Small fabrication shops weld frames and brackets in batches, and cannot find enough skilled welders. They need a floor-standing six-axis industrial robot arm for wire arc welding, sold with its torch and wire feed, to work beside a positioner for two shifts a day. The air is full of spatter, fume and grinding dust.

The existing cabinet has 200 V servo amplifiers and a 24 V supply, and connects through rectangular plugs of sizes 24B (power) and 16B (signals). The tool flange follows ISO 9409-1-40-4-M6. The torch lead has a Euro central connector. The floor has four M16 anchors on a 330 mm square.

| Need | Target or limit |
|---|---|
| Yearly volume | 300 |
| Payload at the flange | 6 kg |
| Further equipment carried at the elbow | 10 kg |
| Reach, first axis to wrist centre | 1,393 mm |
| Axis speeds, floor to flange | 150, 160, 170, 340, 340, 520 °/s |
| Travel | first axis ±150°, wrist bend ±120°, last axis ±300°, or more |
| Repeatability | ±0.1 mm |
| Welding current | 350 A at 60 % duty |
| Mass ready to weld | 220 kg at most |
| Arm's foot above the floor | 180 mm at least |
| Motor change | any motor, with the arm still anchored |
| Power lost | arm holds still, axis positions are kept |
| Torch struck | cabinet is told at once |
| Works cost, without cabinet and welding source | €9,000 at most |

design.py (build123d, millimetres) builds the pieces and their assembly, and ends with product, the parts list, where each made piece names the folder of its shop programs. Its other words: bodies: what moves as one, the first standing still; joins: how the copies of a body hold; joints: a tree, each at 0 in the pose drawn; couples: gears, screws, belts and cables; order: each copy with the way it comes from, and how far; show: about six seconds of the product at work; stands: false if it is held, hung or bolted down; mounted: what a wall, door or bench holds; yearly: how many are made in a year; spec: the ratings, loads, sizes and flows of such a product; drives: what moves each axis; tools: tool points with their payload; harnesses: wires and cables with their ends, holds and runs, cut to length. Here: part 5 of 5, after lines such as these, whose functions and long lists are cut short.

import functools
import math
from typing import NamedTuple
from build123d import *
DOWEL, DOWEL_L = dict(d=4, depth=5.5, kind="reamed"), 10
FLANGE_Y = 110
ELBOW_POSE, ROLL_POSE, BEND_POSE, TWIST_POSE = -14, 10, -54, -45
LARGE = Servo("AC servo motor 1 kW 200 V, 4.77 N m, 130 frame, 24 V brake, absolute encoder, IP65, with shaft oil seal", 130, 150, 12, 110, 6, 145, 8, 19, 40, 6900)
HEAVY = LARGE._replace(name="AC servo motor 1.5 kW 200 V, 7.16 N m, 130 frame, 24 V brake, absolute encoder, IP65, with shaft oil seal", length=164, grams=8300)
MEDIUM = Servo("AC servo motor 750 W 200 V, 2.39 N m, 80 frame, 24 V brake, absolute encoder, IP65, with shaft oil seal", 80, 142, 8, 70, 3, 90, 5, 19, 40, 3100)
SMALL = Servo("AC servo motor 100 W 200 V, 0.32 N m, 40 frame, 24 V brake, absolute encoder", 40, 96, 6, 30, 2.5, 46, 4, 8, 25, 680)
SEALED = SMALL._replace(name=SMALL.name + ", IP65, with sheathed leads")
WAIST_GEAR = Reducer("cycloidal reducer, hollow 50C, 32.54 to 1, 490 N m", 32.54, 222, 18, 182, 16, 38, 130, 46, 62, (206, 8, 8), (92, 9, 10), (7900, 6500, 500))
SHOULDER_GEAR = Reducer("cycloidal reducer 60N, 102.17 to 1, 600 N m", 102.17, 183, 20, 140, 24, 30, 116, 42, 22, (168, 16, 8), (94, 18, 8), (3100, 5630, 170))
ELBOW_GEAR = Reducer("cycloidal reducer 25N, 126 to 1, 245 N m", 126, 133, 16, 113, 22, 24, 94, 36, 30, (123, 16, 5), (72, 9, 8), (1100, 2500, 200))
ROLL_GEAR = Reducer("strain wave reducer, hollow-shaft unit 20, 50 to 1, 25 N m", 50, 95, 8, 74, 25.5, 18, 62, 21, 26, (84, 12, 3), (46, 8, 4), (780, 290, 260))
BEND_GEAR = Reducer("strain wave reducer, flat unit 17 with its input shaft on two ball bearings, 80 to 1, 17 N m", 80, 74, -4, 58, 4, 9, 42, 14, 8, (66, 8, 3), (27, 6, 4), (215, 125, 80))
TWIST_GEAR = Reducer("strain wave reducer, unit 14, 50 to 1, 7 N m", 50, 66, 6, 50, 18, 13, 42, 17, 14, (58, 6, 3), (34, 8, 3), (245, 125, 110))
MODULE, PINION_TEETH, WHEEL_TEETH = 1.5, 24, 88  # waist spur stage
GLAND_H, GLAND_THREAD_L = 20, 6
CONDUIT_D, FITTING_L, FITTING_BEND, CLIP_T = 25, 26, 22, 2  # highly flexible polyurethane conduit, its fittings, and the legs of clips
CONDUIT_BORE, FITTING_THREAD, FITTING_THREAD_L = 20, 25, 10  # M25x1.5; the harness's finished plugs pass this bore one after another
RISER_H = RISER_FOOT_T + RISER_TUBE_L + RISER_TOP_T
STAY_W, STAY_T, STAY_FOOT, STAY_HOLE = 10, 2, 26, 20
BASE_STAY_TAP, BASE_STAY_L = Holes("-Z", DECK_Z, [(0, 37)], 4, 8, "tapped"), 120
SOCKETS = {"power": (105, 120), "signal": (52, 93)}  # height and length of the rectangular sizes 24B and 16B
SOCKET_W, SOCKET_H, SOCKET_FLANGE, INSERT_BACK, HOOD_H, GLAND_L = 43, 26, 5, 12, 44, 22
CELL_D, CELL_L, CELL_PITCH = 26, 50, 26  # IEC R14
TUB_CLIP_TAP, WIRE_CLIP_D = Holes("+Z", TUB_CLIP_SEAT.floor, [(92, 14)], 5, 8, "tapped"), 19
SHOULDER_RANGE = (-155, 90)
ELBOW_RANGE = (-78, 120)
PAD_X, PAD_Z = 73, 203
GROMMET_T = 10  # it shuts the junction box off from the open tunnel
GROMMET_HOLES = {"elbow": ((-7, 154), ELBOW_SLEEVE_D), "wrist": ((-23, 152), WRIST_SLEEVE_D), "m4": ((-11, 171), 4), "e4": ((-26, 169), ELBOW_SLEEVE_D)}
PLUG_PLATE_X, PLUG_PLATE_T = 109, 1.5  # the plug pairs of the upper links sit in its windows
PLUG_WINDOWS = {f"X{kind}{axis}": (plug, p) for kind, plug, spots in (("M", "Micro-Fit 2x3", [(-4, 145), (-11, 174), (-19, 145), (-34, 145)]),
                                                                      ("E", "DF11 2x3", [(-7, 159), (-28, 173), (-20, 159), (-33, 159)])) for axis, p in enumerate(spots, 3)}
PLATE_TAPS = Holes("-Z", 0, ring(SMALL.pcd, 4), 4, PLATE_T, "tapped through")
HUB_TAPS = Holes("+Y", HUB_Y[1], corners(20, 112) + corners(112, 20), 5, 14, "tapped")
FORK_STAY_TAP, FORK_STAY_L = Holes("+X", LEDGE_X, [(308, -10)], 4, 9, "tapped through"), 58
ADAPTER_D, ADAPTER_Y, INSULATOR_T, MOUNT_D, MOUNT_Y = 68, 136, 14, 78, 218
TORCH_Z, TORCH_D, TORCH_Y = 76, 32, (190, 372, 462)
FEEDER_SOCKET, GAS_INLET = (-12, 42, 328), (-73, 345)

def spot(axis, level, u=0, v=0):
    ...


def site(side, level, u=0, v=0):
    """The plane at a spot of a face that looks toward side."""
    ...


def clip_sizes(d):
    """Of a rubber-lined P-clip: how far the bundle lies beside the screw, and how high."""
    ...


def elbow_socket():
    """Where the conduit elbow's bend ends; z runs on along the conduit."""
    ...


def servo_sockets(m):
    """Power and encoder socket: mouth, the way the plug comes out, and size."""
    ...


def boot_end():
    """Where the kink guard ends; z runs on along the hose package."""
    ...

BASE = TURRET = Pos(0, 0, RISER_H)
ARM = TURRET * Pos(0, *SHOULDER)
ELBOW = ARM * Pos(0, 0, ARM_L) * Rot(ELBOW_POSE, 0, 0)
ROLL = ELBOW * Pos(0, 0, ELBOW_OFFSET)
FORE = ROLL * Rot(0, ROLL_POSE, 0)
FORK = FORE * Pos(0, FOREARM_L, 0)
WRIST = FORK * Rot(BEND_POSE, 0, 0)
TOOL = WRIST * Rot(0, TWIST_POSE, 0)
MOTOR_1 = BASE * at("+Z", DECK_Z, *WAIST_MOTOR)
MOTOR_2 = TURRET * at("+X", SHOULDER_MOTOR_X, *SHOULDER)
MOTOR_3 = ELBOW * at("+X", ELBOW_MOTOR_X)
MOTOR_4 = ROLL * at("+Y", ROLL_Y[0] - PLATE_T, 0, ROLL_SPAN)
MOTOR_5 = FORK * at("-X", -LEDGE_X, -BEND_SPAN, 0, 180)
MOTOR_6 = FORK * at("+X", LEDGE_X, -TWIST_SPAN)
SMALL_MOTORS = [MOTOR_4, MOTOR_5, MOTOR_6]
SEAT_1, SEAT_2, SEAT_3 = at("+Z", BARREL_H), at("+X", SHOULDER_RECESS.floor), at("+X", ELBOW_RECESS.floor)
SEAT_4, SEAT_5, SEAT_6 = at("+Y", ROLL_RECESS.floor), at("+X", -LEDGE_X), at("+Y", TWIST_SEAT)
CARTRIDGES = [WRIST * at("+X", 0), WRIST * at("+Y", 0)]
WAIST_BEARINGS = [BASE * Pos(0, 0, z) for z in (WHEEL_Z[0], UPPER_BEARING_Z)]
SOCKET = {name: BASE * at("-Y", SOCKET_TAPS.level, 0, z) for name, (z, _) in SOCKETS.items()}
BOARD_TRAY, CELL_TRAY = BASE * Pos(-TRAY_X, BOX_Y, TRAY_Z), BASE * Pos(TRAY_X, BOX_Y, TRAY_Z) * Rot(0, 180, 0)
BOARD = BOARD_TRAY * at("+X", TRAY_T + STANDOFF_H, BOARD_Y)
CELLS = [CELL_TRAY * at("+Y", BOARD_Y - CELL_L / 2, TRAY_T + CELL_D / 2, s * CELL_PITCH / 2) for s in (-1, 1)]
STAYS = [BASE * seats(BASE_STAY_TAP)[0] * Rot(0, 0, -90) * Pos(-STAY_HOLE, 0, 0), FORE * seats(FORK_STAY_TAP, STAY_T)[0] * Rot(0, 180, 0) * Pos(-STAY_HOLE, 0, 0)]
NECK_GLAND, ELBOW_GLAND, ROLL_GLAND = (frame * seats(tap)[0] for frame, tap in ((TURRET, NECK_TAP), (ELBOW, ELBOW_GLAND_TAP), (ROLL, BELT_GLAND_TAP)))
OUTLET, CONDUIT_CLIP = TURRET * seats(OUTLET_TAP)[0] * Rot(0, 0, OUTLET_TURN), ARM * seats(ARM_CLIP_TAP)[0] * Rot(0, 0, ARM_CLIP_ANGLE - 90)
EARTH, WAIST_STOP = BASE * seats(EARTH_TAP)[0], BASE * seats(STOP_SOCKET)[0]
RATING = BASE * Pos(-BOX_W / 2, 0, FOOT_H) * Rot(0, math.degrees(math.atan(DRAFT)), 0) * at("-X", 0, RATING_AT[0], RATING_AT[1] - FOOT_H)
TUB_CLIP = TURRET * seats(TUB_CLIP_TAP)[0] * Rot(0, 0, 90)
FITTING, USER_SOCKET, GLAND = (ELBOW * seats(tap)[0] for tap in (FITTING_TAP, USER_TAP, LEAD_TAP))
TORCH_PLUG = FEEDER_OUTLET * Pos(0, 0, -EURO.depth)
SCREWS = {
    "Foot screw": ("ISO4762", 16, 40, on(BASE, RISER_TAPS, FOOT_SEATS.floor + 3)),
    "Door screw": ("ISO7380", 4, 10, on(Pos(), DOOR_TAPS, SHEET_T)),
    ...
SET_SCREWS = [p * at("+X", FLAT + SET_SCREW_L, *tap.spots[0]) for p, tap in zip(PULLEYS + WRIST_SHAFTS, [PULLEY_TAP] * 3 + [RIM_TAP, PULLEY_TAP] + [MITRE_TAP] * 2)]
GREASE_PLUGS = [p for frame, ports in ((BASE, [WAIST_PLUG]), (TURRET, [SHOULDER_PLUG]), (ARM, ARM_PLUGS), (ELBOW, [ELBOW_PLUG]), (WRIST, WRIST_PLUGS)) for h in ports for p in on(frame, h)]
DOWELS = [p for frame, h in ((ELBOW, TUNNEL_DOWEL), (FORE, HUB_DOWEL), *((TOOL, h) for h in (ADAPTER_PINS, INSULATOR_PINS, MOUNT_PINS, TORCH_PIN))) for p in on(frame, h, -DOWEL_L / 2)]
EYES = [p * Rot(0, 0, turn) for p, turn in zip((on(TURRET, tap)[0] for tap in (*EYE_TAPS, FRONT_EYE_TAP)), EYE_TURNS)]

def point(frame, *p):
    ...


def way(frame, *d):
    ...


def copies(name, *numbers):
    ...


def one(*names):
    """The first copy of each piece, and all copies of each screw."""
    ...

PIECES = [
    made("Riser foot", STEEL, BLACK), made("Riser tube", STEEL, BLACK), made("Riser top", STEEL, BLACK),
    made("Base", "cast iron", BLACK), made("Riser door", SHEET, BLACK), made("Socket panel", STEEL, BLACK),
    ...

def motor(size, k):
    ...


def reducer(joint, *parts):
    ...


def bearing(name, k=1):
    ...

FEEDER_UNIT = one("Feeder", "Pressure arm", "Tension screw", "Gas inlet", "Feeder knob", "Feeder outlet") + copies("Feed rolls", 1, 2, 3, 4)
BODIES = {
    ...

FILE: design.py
    "waist rotor": one("Large motor rotor", "Waist pinion", "Key", "Pinion washer", "Pinion screw"),
    "shoulder rotor": ["Heavy motor rotor-1", "Shoulder reducer input-1", "Key-2", "Input gear screw-1"],
    "elbow rotor": ["Medium motor rotor-1", "Elbow reducer input-1", "Key-3", "Input gear screw-2"],
    "roll input": one("Roll reducer input", "Roll pulley", "Roll pulley screw"),
    "roll rotor": ["Sealed motor rotor-1", "Roll motor pulley-1", "Set screw-1"],
    "bend input": ["Bend reducer input-1", "Bend pulley-1", "Set screw-4"],
    "bend rotor": ["Small motor rotor-1", "Wrist pulley-1", "Set screw-2"],
    "twist input": ["Wrist shaft-2", "Mitre gear-2", "Twist reducer input-1", "Generator screw-1", "Set screw-7", *copies("Shaft bearing inner", 3, 4)],
    "cross shaft": ["Wrist shaft-1", "Mitre gear-1", "Wrist pulley-3", "Set screw-5", "Set screw-6", *copies("Shaft bearing inner", 1, 2)],
    "twist rotor": ["Small motor rotor-2", "Wrist pulley-2", "Set screw-3"],
}


def hinge(name, parent, child, frame, axis="Z", limits=None, pose=0):
    joint = {"name": name, "type": "hinge", "on": parent, "moves": child, "at": point(frame, 0, 0, 0), "axis": way(frame, spot(axis, 1))}
    return joint | ({"range": [v - pose for v in limits]} if limits else {})

JOINTS = [  # waist, shoulder and elbow have buffered stops just past their ranges; the controller alone limits the wrist, and keeps tool and links apart
    hinge("waist", "base", "turret", BASE * SEAT_1, "Z", (-170, 170)),
    hinge("shoulder", "turret", "lower arm", ARM * SEAT_2, "Z", SHOULDER_RANGE),
    hinge("elbow", "lower arm", "elbow housing", ELBOW * SEAT_3, "Z", ELBOW_RANGE, ELBOW_POSE),
    hinge("roll", "elbow housing", "forearm", ROLL * SEAT_4, "Z", (-180, 180), ROLL_POSE),
    hinge("bend", "forearm", "wrist", FORK, "X", (-135, 135), BEND_POSE),
    hinge("twist", "wrist", "tool", WRIST * SEAT_6, "Z", (-360, 360), TWIST_POSE),
    *(hinge(name, parent, name, frame) for name, parent, frame in (
        ("waist input", "base", WAIST_BEARINGS[0]), ("waist rotor", "base", MOTOR_1), ("shoulder rotor", "turret", MOTOR_2), ("elbow rotor", "elbow housing", MOTOR_3),
        ("roll input", "elbow housing", ROLL * SEAT_4), ("roll rotor", "elbow housing", MOTOR_4), ("bend input", "forearm", FORK * SEAT_5), ("bend rotor", "forearm", MOTOR_5),
        ("twist input", "wrist", CARTRIDGES[1]), ("cross shaft", "wrist", CARTRIDGES[0]), ("twist rotor", "forearm", MOTOR_6))),
]


def through_unit(joint, follower, ratio):
    return {"follows": f"{joint} {follower}", "drive": joint, "ratio": ratio, "between": reducer(joint.title(), "input", "output"), "unit": True}


COUPLES = [
    through_unit("waist", "input", WAIST_GEAR.ratio),
    {"follows": "waist rotor", "drive": "waist input", "ratio": -WHEEL_TEETH / PINION_TEETH, "between": ["Waist pinion-1", "Centre wheel-1"]},
    through_unit("shoulder", "rotor", SHOULDER_GEAR.ratio),
    through_unit("elbow", "rotor", -ELBOW_GEAR.ratio),
    through_unit("roll", "input", -ROLL_GEAR.ratio),
    {"follows": "roll rotor", "drive": "roll input", "between": ["Roll motor pulley-1", "Roll pulley-1"], "belt": "Roll belt-1"},
    through_unit("bend", "input", -BEND_GEAR.ratio),
    {"follows": "bend rotor", "drive": "bend input", "between": ["Wrist pulley-1", "Bend pulley-1"], "belt": "Bend belt-1"},
    through_unit("twist", "input", -TWIST_GEAR.ratio),
    {"follows": "cross shaft", "drive": "twist input", "ratio": -1, "between": ["Mitre gear-1", "Mitre gear-2"]},
    {"follows": "twist rotor", "drive": "cross shaft", "between": ["Wrist pulley-2", "Wrist pulley-3"], "belt": "Twist belt-1"},  # it also turns once for each turn of the bend
]


def put(names, frame=None, side="+Z", travel=60):
    step = {"put": [names] if isinstance(names, str) else names}
    return step if frame is None else step | {"from": way(frame, site(side, 0).z_dir), "travel": travel}


def drive(name, *numbers):
    """Screws go in along their own axis."""
    _, _, length, places = SCREWS[name]
    return put(copies(name, *numbers), places[numbers[0] - 1 if numbers else 0], travel=length + 2)


def group(name, *steps):
    return {"group": name, "steps": list(steps)}


def plugs(*numbers):
    return put(copies("Grease plug", *numbers), GREASE_PLUGS[numbers[0] - 1], travel=12)


def dowels(*numbers):
    return put(copies("Dowel", *numbers), DOWELS[numbers[0] - 1], travel=DOWEL_L + 12)


def set_screw(k, *then):
    return {"put": [f"Set screw-{k}"], "path": [way(SET_SCREWS[k - 1], 0, 0, 14), *then]} if then else put(f"Set screw-{k}", SET_SCREWS[k - 1], travel=7)


def flute_screw(k, x, z):
    """It is laid into its flute from the side, and then driven."""
    outward = (x, 0, 0) if abs(x) > abs(z) else (0, 0, z)
    return {"put": [f"Hub screw-{k}"], "path": [way(FORE, 0, 27, 0), way(FORE, *outward)]}


def belt_motor(k, parts, wheel, screws=None):
    frame = SMALL_MOTORS[k - 1]
    screws = screws or [drive("Small motor screw", *range(4 * k - 3, 4 * k + 1))]
    return group(f"small motor {k}", put(parts), put(f"Motor plate-{k}", frame), *screws, put(wheel, frame), set_screw(k))


def cartridge(k, housing, seal):
    frame = CARTRIDGES[k - 1]
    return [group(f"shaft {k}", put(f"Wrist shaft-{k}"), put(bearing("Shaft", 2 * k - 1), frame, "-Z"), put(f"Bearing spacer-{k}", frame), put(f"Wrist seal-{k}", frame),
                  put(bearing("Shaft", 2 * k), frame)),
            group(f"cartridge {k}", put(housing), put(seal, frame, "-Z"), put(f"@shaft {k}", frame, travel=80), put(f"Cartridge circlip-{k}", frame), put(f"Mitre gear-{k}", frame, "-Z"), set_screw(5 + k))]


ORDER = [  # "wound" belts are endless, and are slipped over their pulleys while the motor is loose
    group("centre wheel", put("Centre wheel-1"), put(reducer("Waist", "input"), BASE), drive("Wheel screw"), put(bearing("Wheel", 1), BASE, "-Z")),
    group("waist motor", put(motor("Large", 1)), put("Motor seal-1", MOTOR_1),
          put("Motor O ring-1", BASE), put("Key-1", MOTOR_1, "+X", 10), put("Waist pinion-1", BASE), put("Pinion washer-1", BASE), drive("Pinion screw")),
    group("waist reducer", put(reducer("Waist", "case", "output")), put("Waist O ring-1", BASE, "-Z")),
    group("cable tube", put("Cable tube-1"), put("Tube O ring-1", BASE, "-Z")),
    group("base", put("Base-1"), put("@cable tube", BASE, travel=80), drive("Tube screw"), put("@centre wheel", BASE, travel=120),
          put("Tube spacer-1", BASE, travel=110), put(bearing("Wheel", 2), BASE, travel=80), put("Tube circlip-1", BASE, travel=80),
          put("@waist reducer", BASE, travel=90), drive("Waist case screw"), put("Stop pin-1", BASE), put("Stop buffer-1", BASE), put("Stop screw-1", BASE, "+Y", 30), put("Rating plate-1", RATING),
          put("@waist motor", BASE, "-Z", 220), drive("Waist motor screw"), plugs(1), put("Wire stay-1", BASE, "-Z", 170), drive("Stay screw", 1)),
    put("@base"), put("Earth washer-1", EARTH), drive("Earth screw"),  # its underside stays open until the harness is tied
    group("turret", put("Turret-1"), put("Large face O ring-1", BASE, "-Z", 100)),
    put("@turret", BASE, travel=120), drive("Waist output screw"), put("Lip seal-1", BASE), put("Seal circlip-1", BASE), plugs(2),
    put("Outlet plug-1", BASE, "+X", 20), put("Stop cover-1", BASE, "+X"), drive("Stop cover screw"),
    put(copies("Lifting eye", 1, 2), BASE, travel=20), put("Lifting eye-3", EYES[2], travel=20), put("Shoulder buffer-1", BASE), put("Conduit elbow-1", OUTLET),
    group("shoulder reducer", put(reducer("Shoulder", "case", "output")), put("Shoulder O ring-1", ARM, "-X")),
    put("@shoulder reducer", ARM, "+X"), drive("Shoulder case screw"),
    group("shoulder motor", put(motor("Heavy", 1)), put("Motor seal-2", MOTOR_2),
          put("Motor O ring-2", MOTOR_2), put("Key-2", MOTOR_2, "+X", 10), put(reducer("Shoulder", "input"), MOTOR_2), drive("Input gear screw", 1)),
    put("@shoulder motor", ARM, "-X", 90), drive("Shoulder motor screw"),
    group("lower arm", put("Lower arm-1"), put(copies("Small face O ring", 1, 2), ARM, "-X"), put("Elbow buffer-1", ARM, "-Y"), put(["Shoulder buffer-2", "Elbow buffer-2"], ARM, "+Y")),
    put("@lower arm", ARM, "+X", 18), drive("Shoulder output screw"), plugs(3, 4),
    group("elbow reducer", put(reducer("Elbow", "case", "output")), put("Elbow O ring-1", ARM, "-X")),
    group("elbow motor", put(motor("Medium", 1)), put("Motor seal-3", MOTOR_3),
          put("Key-3", MOTOR_3, "+X", 10), put(reducer("Elbow", "input"), MOTOR_3), drive("Input gear screw", 2)),
    group("elbow", put("Elbow housing-1"), put("@elbow reducer", ARM, "+X", 90), drive("Elbow case screw"),
          put("Large face O ring-2", ARM, "-X"), put("@elbow motor", ARM, "-X", 90), drive("Elbow motor screw"), plugs(5)),
    put("@elbow", ARM, "-X", 80), drive("Elbow output screw"), put(one("Shoulder cover", "Elbow cover"), ARM, "+X", 12), drive("Arm cover screw"),
    group("junction box", put("Junction box-1"), put("Conduit fitting-1", FITTING), put("User socket-1", USER_SOCKET)),
    put("@junction box", ARM, "+X"), drive("Junction screw"),
    belt_motor(1, motor("Sealed", 1), "Roll motor pulley-1",  # its screws are laid in from the side, ahead of the encoder cap
               [{"put": [f"Small motor screw-{k}"], "path": [way(MOTOR_4, 0, 0, -12), way(MOTOR_4, 2 * x, 2 * y, 0)]} for k, (x, y) in enumerate(PLATE_TAPS.spots, 1)]),
    group("roll drive", put("Roll housing-1"), put(reducer("Roll"), ROLL, "+Y"), drive("Roll case screw"), put("Roll pulley-1", ROLL, "-Y"), drive("Roll pulley screw"),
          put("@small motor 1", ROLL, "-Y"), {"put": ["Roll belt-1"], "in_place": "wound"}, drive("Plate screw", 1, 2, 3, 4), put("Belt cover-1", ROLL, "-Y"), drive("Belt cover screw")),
    dowels(1), put("@roll drive", ROLL, "+Y", 120), drive("Roll housing screw"),
    group("hub", put("Roll hub-1"), put("Wire liner-1", FORE, "+Y", 100), dowels(2)), put("@hub", FORE, "+Y", 80), drive("Roll output screw"),
    group("bend reducer", put(reducer("Bend")), put("Bend pulley-1", FORE, "-X"), set_screw(4)),
    group("twist reducer", put(reducer("Twist", "case", "output")), put("Twist case O ring-1", WRIST, "-Y")),
    *cartridge(2, "Twist housing-1", "Twist O ring-1"), *cartridge(1, "Trunnion-1", "Trunnion O ring-1"),
    belt_motor(2, motor("Small", 1), "Wrist pulley-1"), belt_motor(3, motor("Small", 2), "Wrist pulley-2"),
    group("forearm", put("Forearm-1"), put("Core plug-1", FORE, "+Y"), put("Fork stay-1", FORE, "+X", 80), drive("Stay screw", 2),  # it goes on, and comes off, as a unit with the wrist
          put("Wrist body-1", WRIST, "+Y", 100), put("@bend reducer", FORE, "-X"), drive("Tine screw", *range(1, 9)), drive("Bend output screw"),
          put("@cartridge 2", WRIST, "+Y"), put(reducer("Twist", "input"), WRIST, "+Y"), drive("Generator screw"), put("@twist reducer", WRIST, "+Y"),
          drive("Twist case screw"), put("@cartridge 1", FORE, "+X"), drive("Trunnion screw"),
          put(bearing("Trunnion"), FORE, "+X"), put("Bearing cap-1", FORE, "+X"), drive("Tine screw", *range(9, 17)), plugs(6), plugs(7),
          put("Tool flange-1", TOOL, "+Y"), drive("Flange screw"), put("Wrist pulley-3", FORE, "+X"), set_screw(5, way(FORE, 30, 0, 0)),
          put("@small motor 2", FORE, "-X", 120), {"put": ["Bend belt-1"], "in_place": "wound"}, drive("Plate screw", 5, 6, 7, 8),
          put("@small motor 3", FORE, "+X", 120), {"put": ["Twist belt-1"], "in_place": "wound"}, drive("Plate screw", 9, 10, 11, 12)),
    put("@forearm", FORE, "+Y"), *(flute_screw(k, *spot) for k, spot in enumerate(HUB_TAPS.spots, 1)),
    put("Sleeve gland-1", NECK_GLAND, travel=12), put("Elbow gland-1", ELBOW_GLAND, travel=12),
    {"put": ["Roll gland-1"], "path": [way(ROLL, 0, -12, 0), way(ROLL, 0, 0, -20), way(ROLL, 0, -130, 0)]},  # under the roll motor's cap
    put("Grommet-1", ARM, "+X", 100), put("Plug plate-1", ARM, "+X"), drive("Plug plate screw"),
    group("panel", put("Socket panel-1"), put(one("Power socket", "Signal socket"), BASE, "-Y"), drive("Socket screw"),
          put("Tray-1", BASE, "+Y"), drive("Tray screw", 1, 2), put(copies("Standoff", 1, 2, 3, 4), BOARD), drive("Standoff screw"), put("Encoder board-1", BOARD), drive("Board screw"),
          put("Tray-2", BASE, "+Y"), drive("Tray screw", 3, 4), put("Backup cell-1", CELL_TRAY, "+X"), put("Backup cell-2", CELL_TRAY, "+X"),
          {"put": copies("Cell tie", 1, 2), "in_place": "tied"}),
    put("Wire clip-1", BASE), drive("Wire clip screw"), put("Conduit clip-1", ARM, "+X"), drive("Conduit clip screw"),
    put("@panel", BASE, "-Y", 130), drive("Panel screw"), {"put": ["Turret cover-1"], "path": [[0, 0, 14], [0, -14, 16], [0, -60, 60]]}, drive("Turret cover screw"),
    put("Side cover-1", FORE, "-X"), drive("Side cover screw", *range(1, 8)), put("Side cover-2", FORE, "+X"), drive("Side cover screw", *range(8, 15)),
    group("feeder", put(FEEDER_UNIT), put("Feeder pad-1", ELBOW, "-Z"), put("Feeder shelf-1", ELBOW, "-Z"),
          put(copies("Insulating bush", 1, 2), ELBOW, "-Z"), put(copies("Feeder washer", 1, 2), ELBOW, "-Z"), drive("Feeder screw")),
    put("Feeder post-1", ELBOW), put("@feeder", ELBOW), drive("Shelf screw"), put("Wire guide-1", ELBOW), drive("Post screw"),
    put("Cable gland-1", GLAND, travel=12), put("Junction lid-1", ARM, "+X"), drive("Lid screw"),
    put("Flange dowel-1", TOOL, "+Y"), put("Torch adapter-1", TOOL, "+Y"), drive("Adapter screw"), dowels(3, 4), put("Insulator-1", TOOL, "+Y"), drive("Insulator screw"),
    dowels(5, 6), put("Collision mount-1", TOOL, "+Y"), drive("Mount screw"),
    dowels(7, 8), put("Torch arm-1", TOOL, "+Y"), drive("Torch arm screw"), dowels(9), put(one("Torch", "Torch handle", "Gas nozzle"), TOOL), put("Torch clamp-1", TOOL), drive("Clamp screw"),
    put("Torch plug-1", ELBOW, "+Y"),
    group("riser", put("Riser foot-1"), put("Riser tube-1", BASE), put("Riser top-1", BASE), put(copies("Foot dowel", 1, 2), BASE)),
    put("@riser", BASE, "-Z"),
    *({"put": copies(name, 1, 2), "path": [[0, 0, 45], [0, 200, 0]]} for name in ("Foot washer", "Foot screw")),  # the front pair comes in under the shoulder
    put(copies("Foot washer", 3, 4), BASE), drive("Foot screw", 3, 4), put("Riser door-1", BASE, "+Y"), drive("Door screw"), put(one("Power plug", "Signal plug"), BASE, "-Y"),
]


# Wiring
#
# The cabinet (left out) holds the supplies, drivers and stop circuit; two cables bring them to the sockets on the base.
#   200 V three-phase from six servo amplifiers, 15 A peak for axis 1, 22 A for 2, 12 A for 3, 3.5 A for 4 to 6: power socket to each motor
#   24 V 3 A through one relay for each brake; without it the springs apply the brakes: power socket to each motor
#   24 V 3 A from the welding interface for feeder motor and gas valve: power socket to the feeder
#   The input of the collision switch: signal socket, encoder board, feeder, torch cable, collision lead
#   Six user lines, 24 V 0.5 A: signal socket, encoder board, user socket
#   5 V 0.7 A and an RS-485 pair for each encoder: signal socket, encoder board, each encoder; two 3.6 V cells keep the turn counts
#   Beside the motor wires, every signal and encoder supply lies in a screened cable; the screens meet on the encoder board, and go on through the signal socket to the cabinet's earth bar
#   Protective earth: the power socket's two leading earth contacts, one to the earth screw in the base, one through a splice to each motor's frame
#   The stop buttons on cabinet and pendant open the amplifiers' contactor and the brake relays; the fuses are in the cabinet.
# The harnesses part at plug pairs in the turret and in the junction box, so that each link comes off with its own.
# The arm harness is finished and tested on the bench, and is drawn in from the base, one small plug after another; the power socket's insert comes and goes with it.
# The welding source is left out too, with the lead, gas hose and wire conduit that go from it to the back of the feeder.

def hold(frame, p, along, **by):
    return by | {"at": point(frame, *p), "along": way(frame, *along)}


def end(copy, by, frame, p, out, **more):
    return {"on": copy, "by": by, "at": point(frame, *p), "out": way(frame, *out), **more}


def led(frame, *points):
    return [point(frame, *p) for p in points]


def in_clip(copy, frame, d):
    aside, high = clip_sizes(d)
    return hold(frame, (aside, 0, high), (0, 1, 0), by=copy)


def on_stay(copy, frame, length, d):
    return hold(frame, (-d / 2, 0, length - 8), (0, 0, 1), tie=copy)


def in_gland(copy, frame):
    return hold(frame, (0, 0, GLAND_H / 2 + 2), (0, 0, 1), by=copy, after=copy)


def in_grommet(lead):
    return hold(ELBOW, (PAD_X - GROMMET_T / 2, *GROMMET_HOLES[lead][0]), (1, 0, 0), by="Grommet-1", after="Grommet-1")


def insert(name, count, **earths):
    """The first contacts at the back of a base socket, in four rows, and the earth contacts at its ends."""
    pins = {str(k + 1): point(SOCKET[name], (k // 4 - (count - 4) / 8) * CONTACT_PITCH, (k % 4 - 1.5) * CONTACT_PITCH, -INSERT_BACK) for k in range(count)}
    pins |= {pin: point(SOCKET[name], x, 0, -INSERT_BACK) for pin, x in earths.items()}
    return end(f"{name.title()} socket-1", "ferrule", SOCKET[name], (0, 0, -INSERT_BACK), (0, 0, -1), pins=pins)


def pair(name, arm=False):
    """One half of a plug pair."""
    copy, frame, by, p, out = PAIRS[name]
    half = {} if arm else {"mates": f"Arm.{name}"}
    return end(copy, by, frame, p, [v if arm else -v for v in out], row=way(frame, 0, 1, 0), keyed=f"sleeve marked {name}", **half)


def on_board(ref):
    return {"board": "Encoder board-1", "ref": ref}


def motor_end(axis, which):
    size, k, m, frame, plugs, _ = AXES[axis]
    mouth, out, _ = servo_sockets(m)[which]
    return end(f"{size} motor {('brake', 'encoder')[which]}-{k}", plugs[which], frame, mouth, out, row=way(frame, 0, 1, 0), keyed=f"sleeve marked with axis {axis}")


def motor_ends(*axes):
    return {f"{kind}{axis}": motor_end(axis, which) for axis in axes for which, kind in enumerate("me")}


def pin_of(name, axis, pin):
    """An axis has six contacts in each plug; some plugs serve several axes."""
    return pin + 6 * (axis - {"power": 1, "board": 2}.get(name, axis))


def motor_wires(axis, start, stop):
    gauge, amps, brake = AXES[axis][5]
    cores = [("U", f"{gauge} red", amps), ("V", f"{gauge} white", amps), ("W", f"{gauge} black", amps), ("PE", f"{gauge} green-yellow", 0),
             ("BRAKE_P", "AWG24 PTFE flex yellow", brake), ("BRAKE_N", "AWG24 PTFE flex blue", brake)]
    return [[net if net == "PE" else f"{net}{axis}", *("splice.1" if (net, name) == ("PE", "power") else f"{name}.{pin_of(name, axis, pin)}" for name in (start, stop)), kind, load]
            for pin, (net, kind, load) in enumerate(cores, 1)]


def screened(cores, start, stop):
    """A thin screened cable. cores: net, colour and amps; start, stop: an end with the pins of the cores and of the screen."""
    kind = "1x2xAWG28 screened twisted pair PTFE robot cable" if len(cores) == 2 else "3xAWG28 screened PTFE robot cable"
    return {"kind": kind, "from": start[0], "to": stop[0],
            "cores": [[net, str(a), str(b), colour, amps] for (net, colour, amps), a, b in zip([*cores, ("FG", "screen", 0)], start[1], stop[1])]}


def data_cores(axis):
    return [(f"SD{axis}_P", "blue", 0.02), (f"SD{axis}_N", "violet", 0.02)]


def encoder_cables(axis, *ends):
    """Supply and data; their two drain wires are crimped as one."""
    return [screened(cores, *((name, [pin_of(name, axis, pin) for pin in pins]) for name in ends)) for cores, pins in ((SUPPLY_CORES, (1, 2, 5, 6)), (data_cores(axis), (3, 4, 6)))]


def pins_from(name, first):
    return name, range(first, first + 4)


def motor_leads(name, axes, holds, runs):
    """The harness from a link's plug pairs to its motors; it is threaded before its glands and the grommet go in."""
    return {"name": name, "after": "Hub screw-8", "ends": {f"X{kind}{axis}": pair(f"X{kind}{axis}") for axis in axes for kind in "ME"} | motor_ends(*axes), "holds": holds, "runs": runs,
            "wires": [wire for axis in axes for wire in motor_wires(axis, f"XM{axis}", f"m{axis}")],
            "cables": [cable for axis in axes for cable in encoder_cables(axis, f"XE{axis}", f"e{axis}")]}


def tails(**lengths):
    """From the plug plate to the grommet; the housings are snapped into the plate while the leads still slide."""
    return [[name, length, "grommet"] for name, length in lengths.items()]


def sleeved(*via):
    return {"via": list(via), "cover": "sleeve"}


CONTACT_PITCH, EARTH_CONTACT = 5, 50
AXES = {  # motor, its power and encoder plugs; wire, and amps of a phase and of the brake
    1: ("Large", 1, LARGE, MOTOR_1, ("M23 6", "M12 8"), ("AWG18 PTFE flex", 5.7, 0.8)), 2: ("Heavy", 1, HEAVY, MOTOR_2, ("M23 6", "M12 8"), ("AWG16 PTFE flex", 8.3, 0.8)),
    3: ("Medium", 1, MEDIUM, MOTOR_3, ("M17 6", "M12 8"), ("AWG20 PTFE flex", 4.1, 0.4)), 4: ("Sealed", 1, SEALED, MOTOR_4, ("lead", "lead"), ("AWG22 PTFE flex", 1.1, 0.3)),
    **{4 + k: ("Small", k, SMALL, frame, ("Micro-Fit 2x3", "JST PH 6"), ("AWG22 PTFE flex", 1.1, 0.3)) for k, frame in enumerate((MOTOR_5, MOTOR_6), 1)}}
PAIRS = {  # where each plug pair lies, and the way its half on the arm harness comes out
    "XM2": ("Turret-1", TURRET, "Mini-Fit 2x3", (66, 50, 296), (1, 0, 0)), "XE2": ("Turret-1", TURRET, "DF11 2x3", (76, 76, 294), (1, 0, 0)),
    **{name: ("Plug plate-1", ELBOW, plug, (PLUG_PLATE_X + 1, *p), (1, 0, 0)) for name, (plug, p) in PLUG_WINDOWS.items()},
    "XF": ("Plug plate-1", ELBOW, "Micro-Fit 2x4", (PLUG_PLATE_X + 5.5, 7, 160), (0, 0, -1))}
FEEDER_CORES = [("FEED_P", "AWG20 PTFE flex brown", 2.7), ("FEED_N", "AWG20 PTFE flex blue", 2.7), ("GAS_P", "AWG26 PTFE flex grey", 0.2), ("GAS_N", "AWG26 PTFE flex white", 0.2)]
SUPPLY_CORES = [("+5V", "red", 0.1), ("GND", "black", 0.1), ("VBAT", "orange", 0)]
CRASH_CORES = [("CRASH_P", "orange", 0.01), ("CRASH_N", "violet", 0.01)]
USER_CORES = [[(f"USER{first + k}", colour, 0.5) for k, colour in enumerate(("white", "brown", "grey"))] for first in (1, 4)]
LINES = [(USER_CORES[0], 1, "user", 1), (USER_CORES[1], 5, "user", 5), (CRASH_CORES, 9, "XF", 5)]  # cores, first pin at the board, far end and first pin there
CONDUIT = f"conduit {CONDUIT_BORE}"
WELD_AMPS = 270  # the torch's 350 A at 60 % duty

ARM_HARNESS = {  # fan and box are loose branch points
    "name": "Arm", "after": "Conduit clip screw-1",
    "ends": {"power": insert("power", 40, PE1=EARTH_CONTACT, PE2=-EARTH_CONTACT), "earth": end("Earth screw-1", "ring M5", EARTH, (0, 0, 0), (-1, 0, 0), row=way(EARTH, 0, 0, 1)),
             "splice": hold(BASE, (8, -180, 116), (0, 1, 0), by="splice"), "board": on_board("J3"), "lines": on_board("J6"), "m1": motor_end(1, 0),
             "user": end("User socket-1", "DF11 2x4", USER_SOCKET, (0, 0, -12), (0, 0, -1), row=way(USER_SOCKET, 1, 0, 0)),
             **{name: pair(name, arm=True) for name in PAIRS}},
    "holds": {"fan": hold(BASE, (0, -240, 105), (0, 1, 0)), "box": hold(BASE, (-25, -185, 106), (-1, 2, 0)),
              "stay": on_stay("Wire stay-1", STAYS[0], BASE_STAY_L, WIRE_CLIP_D), "tub": in_clip("Wire clip-1", TUB_CLIP, WIRE_CLIP_D),
              "outlet": hold(OUTLET * elbow_socket(), (0, 0, FITTING_L / 2), (0, 0, 1), by="Conduit elbow-1"), "clip": in_clip("Conduit clip-1", CONDUIT_CLIP, CONDUIT_D),
              "fitting": hold(FITTING, (0, 0, FITTING_L / 2), (0, 0, 1), by="Conduit fitting-1")},
    "runs": [
        ["power", 55, "fan"], ["fan", 170, *led(BASE, (20, -205, 80), (22, -235, 40)), "earth"], ["fan", 64, "splice"], ["fan", 65, "box"], ["board", 85, *led(BASE, (-38, -232, 88)), "box"],
        ["lines", 65, "box"],
        {"via": ["fan", 345, *led(BASE, (35, -195, 110), (80, -125, 108), (120, -70, 112), (104, -70, 154)), "m1"], "cover": "braid"},
        {"via": ["box", 425, *led(BASE, (-80, -124, 105), (-118, -60, 80), (-105, -4, 36), (-48, 4, 11), (-10, 8, 18)), "stay"], "cover": "spiral"},  # slack to draw the panel out
        ["stay", 366, *led(BASE, (0, 4, 180), (-6, 0, 266), (4, 2, 301), (32, 13, 309)), "tub"],  # loose, greased wires take the waist's twist one by one
        ["tub", 85, *led(TURRET, (116, 39, 299)), "XM2"], ["tub", 100, *led(TURRET, (119, 46, 300), (108, 73, 297)), "XE2"],
        ["tub", 145, *led(TURRET, (118, 37, 301), (142, 47, 301), (180, 47, 301), (198, 54, 302)), "outlet"],
        {"via": ["outlet", 456, *led(ARM, (197, 47, -30), (197, 47, 190)), "clip"], "cover": CONDUIT},
        {"via": ["clip", 433, *led(ARM, (168, 75, 415), (144, -30, 590)), "fitting"], "cover": CONDUIT},
        ["fitting", 80, *led(ELBOW, (134, -26, 144), (118, -42, 152)), "user"], ["fitting", 85, *led(ELBOW, (134, -8, 142), (124, 6, 134)), "XF"],
        *(["fitting", length, name] for name, length in dict(XM3=55, XE3=65, XM4=80, XE4=85, XM5=50, XE5=63, XM6=50, XE6=65).items())],
    "wires": [["PE", "power.PE1", "earth.1", "2.5 mm2 flex green-yellow"], ["PE", "power.PE2", "splice.1", "2.5 mm2 flex green-yellow"], *motor_wires(1, "power", "m1"),
              *(wire for axis in range(2, 7) for wire in motor_wires(axis, "power", f"XM{axis}")),
              *([net, f"power.{36 + pin}", f"XF.{pin}", kind, amps] for pin, (net, kind, amps) in enumerate(FEEDER_CORES, 1))],
    "cables": [*(cable for axis in range(2, 7) for cable in encoder_cables(axis, "board", f"XE{axis}")),
               *(screened(cores, pins_from("lines", first), pins_from(*far)) for cores, first, *far in LINES)]}

LINK_HARNESSES = [  # outside the closed rooms, every wire lies in a closed, spatter-proof sleeve
    motor_leads("Shoulder leads", [2], {"gland": in_gland("Sleeve gland-1", NECK_GLAND), "fork": hold(TURRET, (-86, 246, 368), (0, 0, 1)), "tub": hold(TURRET, (17, 100, 302), (-1, 2, 0))},
                [["XM2", 70, "tub"], ["XE2", 66, "tub"], sleeved("tub", 125, *led(TURRET, (-8, 150, 324)), "gland"),
                 sleeved("gland", 138, *led(TURRET, (-100, 182, 334), (-94, 230, 338)), "fork"),
                 sleeved("fork", 98, *led(TURRET, (-66, 246, 415)), "m2"), sleeved("fork", 98, *led(TURRET, (-108, 243, 405)), "e2")]),
    motor_leads("Elbow leads", [3], {"grommet": in_grommet("elbow"), "gland": in_gland("Elbow gland-1", ELBOW_GLAND), "fork": hold(ELBOW, (-50, 60, 48), (0, 0, -1))},
                [*tails(XM3=37, XE3=39), sleeved("grommet", 175, *led(ELBOW, (36, -4, 136), (8, 6, 112), (-25, 22, 114)), "gland"),
                 sleeved("gland", 150, *led(ELBOW, (-114, 44, 112), (-92, 66, 92)), "fork"),
                 sleeved("fork", 50, "m3"), sleeved("fork", 125, *led(ELBOW, (-50, 68, 8), (-72, 60, -12)), "e3")]),
    {"name": "Roll motor lead", "after": "Hub screw-8", "ends": {"XM4": pair("XM4"), "m4": motor_end(4, 0)}, "holds": {"grommet": in_grommet("m4")},
     "runs": [*tails(XM4=36), sleeved("grommet", 44, "m4")], "wires": motor_wires(4, "XM4", "m4")},
    {"name": "Roll encoder lead", "after": "Hub screw-8", "ends": {"XE4": pair("XE4"), "e4": motor_end(4, 1)}, "holds": {"grommet": in_grommet("e4")},
     "runs": [*tails(XE4=39), sleeved("grommet", 42, "e4")], "cables": encoder_cables(4, "XE4", "e4")},
    motor_leads("Wrist leads", [5, 6], {"grommet": in_grommet("wrist"), "gland": in_gland("Roll gland-1", ROLL_GLAND),
                                        "stay": hold(STAYS[1], (STAY_T / 2, STAY_W / 2 + 4.5, FORK_STAY_L - 10), (1, 0, 0), tie="Fork stay-1")},
                [*tails(XM5=37, XE5=39, XM6=39, XE6=42), sleeved("grommet", 120, *led(ELBOW, (35, -24, 141), (8, -10, 132)), "gland"),
                 ["gland", 336, *led(ROLL, (0, 52, 0), (0, 148, 0)), "stay"],  # loose, greased wires take the roll's twist one by one
                 *(["stay", length, *led(FORE, (x / 2, 350, 27), (x, 396, 31)), name] for name, x, length in (("m6", -18, 135), ("e6", -30, 160), ("m5", 10, 140), ("e5", 24, 150)))]),
    {"name": "Feeder lead", "after": "Post screw-1", "ends": {"XF": pair("XF"), "feeder": end("Feeder-1", "M17 7", ELBOW, FEEDER_SOCKET, (1, 0, 0))},
     "holds": {"gland": in_gland("Cable gland-1", GLAND)}, "runs": [["XF", 40, "gland"], sleeved("gland", 168, *led(ELBOW, (114, 18, 270), (92, 38, 316)), "feeder")],
     "wires": [[net, f"XF.{pin}", f"feeder.{pin}", kind, amps] for pin, (net, kind, amps) in enumerate(FEEDER_CORES, 1)],
     "cables": [screened(CRASH_CORES, pins_from("XF", 5), pins_from("feeder", 5))]}]


def cabinet_cable(name, kind, d, x, length):
    """From a hood on the base down to the floor, where it goes on to the cabinet."""
    reach = -450 - (SOCKETS[name][0] - 52) / 2
    return {"name": f"{name.title()} cable",
            "ends": {"hood": end(f"{name.title()} socket-1", "heavy-duty", SOCKET[name], (0, 0, SOCKET_H + HOOD_H + GLAND_L), (0, 0, 1), drawn=f"{name.title()} plug-1"),
                     "cabinet": {"by": "open", "at": [x - 130, reach, d / 2 + 1], "out": [1, 0, 0]}},
            "runs": [["hood", length, [x / 3, reach, RISER_H - 20], [x, reach, 70], "cabinet"]], "cables": [{"kind": kind, "d": d, "from": "hood", "to": "cabinet"}]}


HARNESSES = [
    ARM_HARNESS, *LINK_HARNESSES,
    {"name": "Waist encoder", "after": "Conduit clip screw-1", "ends": {"axis1": on_board("J2"), "e1": motor_end(1, 1)},
     "runs": [{"via": ["axis1", 325, *led(BASE, (0, -190, 44), (56, -165, 50), (76, -130, 102), (81, -104, 102)), "e1"], "cover": "braid"}],
     "cables": encoder_cables(1, "axis1", "e1")},
    {"name": "Signal", "after": "Cell tie-2", "ends": {"signal": insert("signal", 36), "board": on_board("J1")}, "runs": [["signal", 92, "board"]],
     "wires": [[net, f"signal.{pin}", f"board.{pin}", f"AWG24 {colour}", 0.35] for pin, (net, colour) in enumerate([("+5V", "red"), ("GND", "black")] * 2, 1)],
     "cables": [*(screened(data_cores(axis), *((name, (3 + 2 * axis, 4 + 2 * axis, 16 + axis)) for name in ("signal", "board"))) for axis in AXES),
                *(screened(cores, *(pins_from(name, 22 + first) for name in ("signal", "board"))) for cores, first, *_ in LINES)]},
    *({"name": f"Cell {k}", "after": "Cell tie-2", "runs": [["cell", 152, *led(cell, (30, 0, CELL_L + 16)), "board"]],
       "ends": {"cell": end(f"Backup cell-{k}", "lead", cell, (0, 0, CELL_L), (0, 0, 1)), "board": on_board(f"J{3 + k}") | {"keyed": "either cell fits either socket"}},
       "wires": [[f"CELL{k}", "cell.1", "board.1", "AWG24 red"], ["GND", "cell.2", "board.2", "AWG24 black"]]} for k, cell in enumerate(CELLS, 1)),
    cabinet_cable("power", "screened motor cable, highly flexible, grey", 16, -45, 470), cabinet_cable("signal", "screened twisted pair signal cable, highly flexible, grey", 12, -30, 390),
    {"name": "Collision lead",  # takes the collision switch's pair on from the torch's handle
     "ends": {"switch": end("Collision mount-1", "lead", TOOL, (MOUNT_D / 2, 180, 0), (1, 0, 0)),
              "handle": end("Torch handle-1", "Micro-Fit 2", TOOL, (TORCH_D / 2, 226, TORCH_Z), (1, 0, 0), row=way(TOOL, 0, 1, 0))},
     "runs": [{"via": ["switch", 120, *led(TOOL, (55, 200, 40)), "handle"], "cover": "sleeve"}],
     "wires": [[net, f"switch.{pin}", f"handle.{pin}", f"AWG26 flex {colour}", amps] for pin, (net, colour, amps) in enumerate(CRASH_CORES, 1)]},
    # The torch's hose package, a wear part: three welding leads, the gas hose with the wire liner in it, and the collision switch's pair
    # They lie loose in a spatter-proof sleeve, and so take the wrist's twist one by one.
    {"name": "Torch cable",
     "ends": {"plug": end("Torch plug-1", "mould", TORCH_PLUG * boot_end(), (0, 0, 0), (0, 0, 1)), "torch": end("Torch-1", "lead", TOOL, (0, TORCH_Y[0], TORCH_Z), (0, -1, 0))},
     "runs": [sleeved("plug", 1060, *led(ELBOW, (-55, 420, 370), (30, 490, 290), (110, 600, 220), (120, 760, 240), (20, 800, 170)), "torch")],
     "wires": [["WELD", f"plug.{pin}", f"torch.{pin}", "16 mm2 flex silicone black", WELD_AMPS / 3] for pin in (1, 2, 3)],
     "cables": [{"kind": "PA gas hose with steel wire liner, black", "d": 8, "from": "plug", "to": "torch"}, screened(CRASH_CORES, pins_from("plug", 4), pins_from("torch", 4))]},
]

product = {
    "name": "Six-axis arc welding robot, 6 kg, 1393 reach",
    "yearly": 300,
    "pieces": {name: entry for entries in PIECES for name, entry in entries.items()},
    "bodies": BODIES,
    "joins": [["Riser tube-1", "Riser foot-1", "weld"], ["Riser top-1", "Riser tube-1", "weld"],  # MAG fillet welds
              ["Stop buffer-1", "Stop pin-1", "press"], ["Rating plate-1", "Base-1", "glue"],
              ["Lip seal-1", "Turret-1", "press"], ["Wrist seal-1", "Trunnion-1", "press"], ["Wrist seal-2", "Twist housing-1", "press"],
              *([f"Motor seal-{k}", f"{AXES[k][0]} motor stator-1", "press"] for k in (1, 2, 3)),
              ["Wire liner-1", "Roll hub-1", "glue"], ["Core plug-1", "Forearm-1", "snap"], ["Grommet-1", "Elbow housing-1", "press"],
              ["Flange dowel-1", "Tool flange-1", "press"], ["Trunnion bearing inner-1", "Trunnion-1", "press"],
              *([f"Foot dowel-{k}", "Riser top-1", "press"] for k in (1, 2)),
              *([f"Shaft bearing inner-{k}", f"Wrist shaft-{(k + 1) // 2}", "press"] for k in (1, 2, 3, 4)),
              *([f"Cell tie-{k}", other, "tie"] for k in (1, 2) for other in copies("Backup cell", 1, 2)),
              ["Torch handle-1", "Torch clamp-1", "clamp"]],
    "joints": JOINTS,
    "couples": COUPLES,
    "drives": [{"joint": joint, "by": [f"{size} motor stator-{k}", f"{size} motor rotor-{k}"], "rated": rated, "peak": peak, "speed": speed, "brake": True, **more}
               for joint, size, k, rated, peak, speed, more in (
                   ("waist", "Large", 1, 450, 1200, 150, {}), ("shoulder", "Heavy", 1, 580, 1500, 160, {}), ("elbow", "Medium", 1, 240, 600, 170, {}),
                   ("roll", "Sealed", 1, 17, 50, 340, {}), ("bend", "Small", 1, 17, 43, 340, {}), ("twist", "Small", 2, 7, 23, 520, {"with": "bend"}))],
    "tools": [{"on": "Tool flange-1", "at": point(TOOL, 0, FLANGE_Y, 0), "payload_kg": 6}],
    "harnesses": HARNESSES,
    "order": ORDER,
    "show": [
        {"move": {"waist": 25, "shoulder": -18, "elbow": 8, "roll": -25, "bend": -5, "twist": 40}, "seconds": 1.2},
        {"move": {"waist": 0, "shoulder": -10, "elbow": -1, "roll": -10, "bend": -5, "twist": 10}, "seconds": 1.2, "steady": True},
        {"move": {"waist": -25, "shoulder": -18, "elbow": 8, "roll": 5, "bend": -5, "twist": -20}, "seconds": 1.2, "steady": True},
        {"move": {"waist": -150, "shoulder": 20, "elbow": 10, "roll": 50, "bend": 45, "twist": -70}, "seconds": 1.5},
        {"move": {"waist": 0, "shoulder": 0, "elbow": 0, "roll": 0, "bend": 0, "twist": 0}, "seconds": 1.7}],
    "stands": False,  # four M16 anchors, which belong to the floor, hold the riser
    "mounted": ["Riser foot-1"],
    "spec": {"mates": [["Tool flange-1", "PCD 40"]],
             "grams": 150000 + 36000 + 9000,
             "loads": [{"on": "Tool flange-1", "newtons": 59, "way": [0, 0, -1]}, {"on": "Feeder shelf-1", "newtons": 98, "way": [0, 0, -1]}]},  # 6 kg at the flange, 10 kg on the elbow
}
